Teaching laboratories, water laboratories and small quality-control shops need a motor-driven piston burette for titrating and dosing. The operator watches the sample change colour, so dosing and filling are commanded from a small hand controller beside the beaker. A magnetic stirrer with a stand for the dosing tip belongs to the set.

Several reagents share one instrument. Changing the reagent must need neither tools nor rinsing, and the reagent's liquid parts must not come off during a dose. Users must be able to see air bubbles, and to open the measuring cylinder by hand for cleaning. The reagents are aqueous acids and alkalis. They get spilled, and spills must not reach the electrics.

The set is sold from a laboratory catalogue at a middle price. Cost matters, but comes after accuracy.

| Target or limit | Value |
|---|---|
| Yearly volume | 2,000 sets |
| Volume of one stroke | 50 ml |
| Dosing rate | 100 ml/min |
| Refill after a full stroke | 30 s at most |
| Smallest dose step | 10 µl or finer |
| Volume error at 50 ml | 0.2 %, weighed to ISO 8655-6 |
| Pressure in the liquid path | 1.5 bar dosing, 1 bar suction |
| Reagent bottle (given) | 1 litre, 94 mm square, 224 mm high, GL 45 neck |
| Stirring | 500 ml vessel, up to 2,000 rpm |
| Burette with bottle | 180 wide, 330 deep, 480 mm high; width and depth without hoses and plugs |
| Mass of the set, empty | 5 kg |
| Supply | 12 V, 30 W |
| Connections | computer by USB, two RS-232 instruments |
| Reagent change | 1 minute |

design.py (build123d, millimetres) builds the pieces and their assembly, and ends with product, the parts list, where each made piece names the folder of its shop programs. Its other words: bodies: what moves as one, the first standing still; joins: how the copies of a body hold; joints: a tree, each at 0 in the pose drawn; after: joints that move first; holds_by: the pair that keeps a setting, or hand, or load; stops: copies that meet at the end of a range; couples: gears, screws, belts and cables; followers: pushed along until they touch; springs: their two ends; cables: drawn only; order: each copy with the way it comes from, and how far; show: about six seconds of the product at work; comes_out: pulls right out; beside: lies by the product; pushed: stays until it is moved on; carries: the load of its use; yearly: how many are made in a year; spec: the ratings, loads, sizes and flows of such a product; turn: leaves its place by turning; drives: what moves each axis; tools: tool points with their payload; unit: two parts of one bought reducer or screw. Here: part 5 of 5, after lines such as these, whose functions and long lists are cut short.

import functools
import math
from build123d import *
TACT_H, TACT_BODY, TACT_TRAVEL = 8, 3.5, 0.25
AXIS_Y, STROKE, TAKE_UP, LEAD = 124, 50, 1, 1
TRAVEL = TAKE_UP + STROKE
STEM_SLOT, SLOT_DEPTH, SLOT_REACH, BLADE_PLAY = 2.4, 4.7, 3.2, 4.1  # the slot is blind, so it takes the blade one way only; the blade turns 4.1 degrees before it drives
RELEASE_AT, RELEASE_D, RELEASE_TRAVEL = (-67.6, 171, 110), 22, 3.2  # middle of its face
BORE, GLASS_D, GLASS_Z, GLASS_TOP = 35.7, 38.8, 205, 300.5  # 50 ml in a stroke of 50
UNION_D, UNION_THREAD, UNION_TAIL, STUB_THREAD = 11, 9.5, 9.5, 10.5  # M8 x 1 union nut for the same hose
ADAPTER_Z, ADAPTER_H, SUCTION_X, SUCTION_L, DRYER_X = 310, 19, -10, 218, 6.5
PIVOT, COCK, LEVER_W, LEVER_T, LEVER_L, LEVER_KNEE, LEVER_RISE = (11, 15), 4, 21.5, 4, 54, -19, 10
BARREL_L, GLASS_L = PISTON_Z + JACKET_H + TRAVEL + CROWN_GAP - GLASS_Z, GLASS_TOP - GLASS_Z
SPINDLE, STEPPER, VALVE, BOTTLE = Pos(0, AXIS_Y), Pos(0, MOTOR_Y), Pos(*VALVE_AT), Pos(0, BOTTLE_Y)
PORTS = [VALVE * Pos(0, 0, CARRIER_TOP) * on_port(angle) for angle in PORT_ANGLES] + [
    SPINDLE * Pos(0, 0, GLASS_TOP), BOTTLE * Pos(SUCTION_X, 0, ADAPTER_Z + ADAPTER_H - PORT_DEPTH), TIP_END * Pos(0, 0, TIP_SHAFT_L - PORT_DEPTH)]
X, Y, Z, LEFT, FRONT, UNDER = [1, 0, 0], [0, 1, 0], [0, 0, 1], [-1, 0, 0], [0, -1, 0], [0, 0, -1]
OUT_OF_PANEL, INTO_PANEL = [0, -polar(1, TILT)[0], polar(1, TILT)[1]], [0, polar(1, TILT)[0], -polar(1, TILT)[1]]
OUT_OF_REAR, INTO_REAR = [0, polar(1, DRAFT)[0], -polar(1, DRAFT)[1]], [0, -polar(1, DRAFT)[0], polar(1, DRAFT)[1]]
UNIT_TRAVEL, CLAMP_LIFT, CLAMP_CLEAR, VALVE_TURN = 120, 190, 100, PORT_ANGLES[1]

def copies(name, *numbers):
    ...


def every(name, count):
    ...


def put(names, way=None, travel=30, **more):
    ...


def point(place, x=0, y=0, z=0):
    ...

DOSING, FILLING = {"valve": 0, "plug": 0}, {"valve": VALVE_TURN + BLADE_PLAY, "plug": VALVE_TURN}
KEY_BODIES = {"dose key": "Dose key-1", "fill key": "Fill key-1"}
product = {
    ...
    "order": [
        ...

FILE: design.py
        {"group": "unit", "steps": [
            put("Carrier-1"), put("Tag-1", UNDER), put("Tag screw-1", UNDER), put("Bottle holder-1", Z, 50), put("@post", UNDER, 140), put("Tower-1", Z, 160),
            put(every("Slide screw", 2) + every("Tower screw", 2), UNDER), put("@valve", Z), put("@plug", UNDER, 45),
            put("Valve spring-1", UNDER), put("Valve washer-1", UNDER), put("Valve bush-1", UNDER), put(every("Valve screw", 2), UNDER),
            put("Glass cylinder-1", Z, 75), put("Sleeve-1", Z, 115), put("Hose nut-4", Z),  # these three come off by hand for cleaning; the glass pushes the piston back to its stop
            put("Cylinder hose-1", in_place="threaded")]},  # each hose gets its fittings before it is flared, and they are screwed in with it
        {"group": "stirrer rotor", "steps": [put("Magnet holder-1"), put("Yoke-1", Z), put(every("Yoke screw", 2), Z), put(every("Magnet", 2), Z)]},
        {"group": "stirrer drive", "steps": [
            put("Motor mount-1"), put("Clinch nut-1", UNDER), put(["Stirrer motor-1", "Stirrer motor shaft-1"], UNDER), put(every("Stirrer motor screw", 2), Z), put("@stirrer rotor", Z), put("Holder set screw-1", Y)]},
        {"group": "speed board", "steps": [
            put("Speed board-1"), put(["Potentiometer-1", "Potentiometer shaft-1"], Z), put(copies("Power lead socket", 2, 3), Z), put("Potentiometer seal-1", X)]},
        {"group": "stand rod", "steps": [put("Stand rod-1"), put("Rod seal-1", UNDER)]},
        {"group": "clamp", "steps": [put("Clamp-1"), put("Clamp spring-1", Z), put("Clamp lever-1", Z), put("Lever pin-1", LEFT)]},
        {"group": "tip", "steps": [put("Tip shaft-1"), put("Dosing tip-1", UNDER), put("Hose fitting-2", Z)]},
        {"group": "stirrer", "steps": [
            put("Stirrer tray-1"), put("Stirrer jack-1", Y), put("Jack nut-1", FRONT, 12), put("@stirrer drive", Z, 40), put(every("Mount screw", 4), Z),
            put("@speed board", path=[[-20, 0, 0], [0, 0, 40]]), put("Potentiometer nut-1", X, 35), put(every("Speed board screw", 4), Z), put("Speed wheel-1", X),
            put("Stirrer top-1", Z, 40), put(every("Stirrer screw", 4), UNDER, 45), put(every("Stirrer foot", 4), UNDER), put("Stirrer plate-1", Z), put("@stand rod", Z, 35), put("Stop collar-1", Z, 200),
            put("Thumb screw-1", Y), put("Beaker-1", Z), put("Stir bar-1", Z, 80), put("Sample-1", Z, 80), put("@clamp", Z, 200), put("@tip", Z, 120)]},
        {"group": "controller board", "steps": [put("Controller board-1"), *[put([f"Controller switch-{n}", f"Switch button-{n}"], Z) for n in (1, 2)]]},
        {"group": "controller", "steps": [
            put("Controller top-1"), put(list(KEY_BODIES.values()), UNDER), put("Cable stop-1", UNDER), put("@controller board", UNDER), put("Controller base-1", UNDER), put(every("Controller screw", 2), UNDER)]},
        put("Shell-1"), put("@panel", OUT_OF_PANEL), put(every("Panel screw", 4), INTO_PANEL, 20),
        put("Release spring-1", LEFT, 40), put("Release key-1", LEFT, 45), put("Key pin-1", UNDER, 100),
        put("@drive", UNDER, 120), put(every("Rail", 2), Z), put(every("Rail screw", 4), Z),
        put("Tag reader-1", UNDER, 100), put("Signal lead socket-6", UNDER, 100), put(every("Reader screw", 2), UNDER, 100), put("@tray", UNDER, 80), put(every("Housing screw", 4), UNDER, 90),
        put("@unit", Y, 220, aside={"Release key-1": [RELEASE_TRAVEL, 0, 0], "Key pin-1": [RELEASE_TRAVEL, 0, 0]}), put("@bottle", Z, 60), put("Suction hose-1", in_place="threaded"),
        put("@stirrer", X, 40), put("@controller", FRONT), put(every("DC plug", 2) + ["USB plug-1", "USB-A cap-1", "USB-B cap-1"], Y), put(every("Serial cap", 2), OUT_OF_REAR),
    ],
    "beside": ["Stirrer tray-1"],  # the stirrer stands on its own feet, tied to the base by its lead only
    "carries": [{"on": ["Bottle holder-1"], "newtons": 18}, {"on": ["Stirrer plate-1"], "newtons": 8}],  # a full bottle; a vessel with 500 ml
    "show": [
        {"move": {"valve": VALVE_TURN + BLADE_PLAY}, "seconds": 0.4},
        {"move": {"dose": TAKE_UP}, "seconds": 0.2},
        {"move": {"valve": -BLADE_PLAY, "dose key": TACT_TRAVEL}, "seconds": 0.4},
        {"move": {"dose": TRAVEL, "stir": 1440}, "seconds": 2.2, "steady": True},
        {"move": {"dose key": 0, "fill key": TACT_TRAVEL, "valve": VALVE_TURN + BLADE_PLAY, "lever": COCK}, "seconds": 0.6},
        {"move": {"dose": 0, "fill key": 0, "clamp.slide": CLAMP_CLEAR}, "seconds": 1.7},
        {"move": {"valve": -BLADE_PLAY, "clamp.slide": 0}, "seconds": 0.9},
        {"move": {"lever": 0, "valve": 0}, "seconds": 0.2},
    ],
    "spec": {
        "grams": 4400,  # 3.5 kg for base, unit and empty bottle; 0.9 kg is an estimate for stirrer, stand and controller
        "volts": 12, "watts": 30,
        "work": [{"drive": "dose", "by": "motor", "out": "piston", "travel": STROKE, "newtons": 125, "rated": 150}],
        "loads": [{"on": "Piston rod-1", "newtons": 150, "way": UNDER}, {"in": "Glass cylinder-1", "bar": 1.5}],
        "flows": [{"of": "water", "bar": 1.5, "in": point(SPINDLE, z=GLASS_Z + BARREL_L - 10), "out": point(PORTS[0], z=UNION_TAIL - 2), "open": DOSING, "shut": FILLING, "bore": 1.2},
                  {"of": "water", "bar": 1, "in": point(PORTS[4], z=2 - SUCTION_L), "out": point(SPINDLE, z=GLASS_Z + BARREL_L - 10), "open": FILLING, "shut": DOSING, "bore": 1.2}],
    },
}
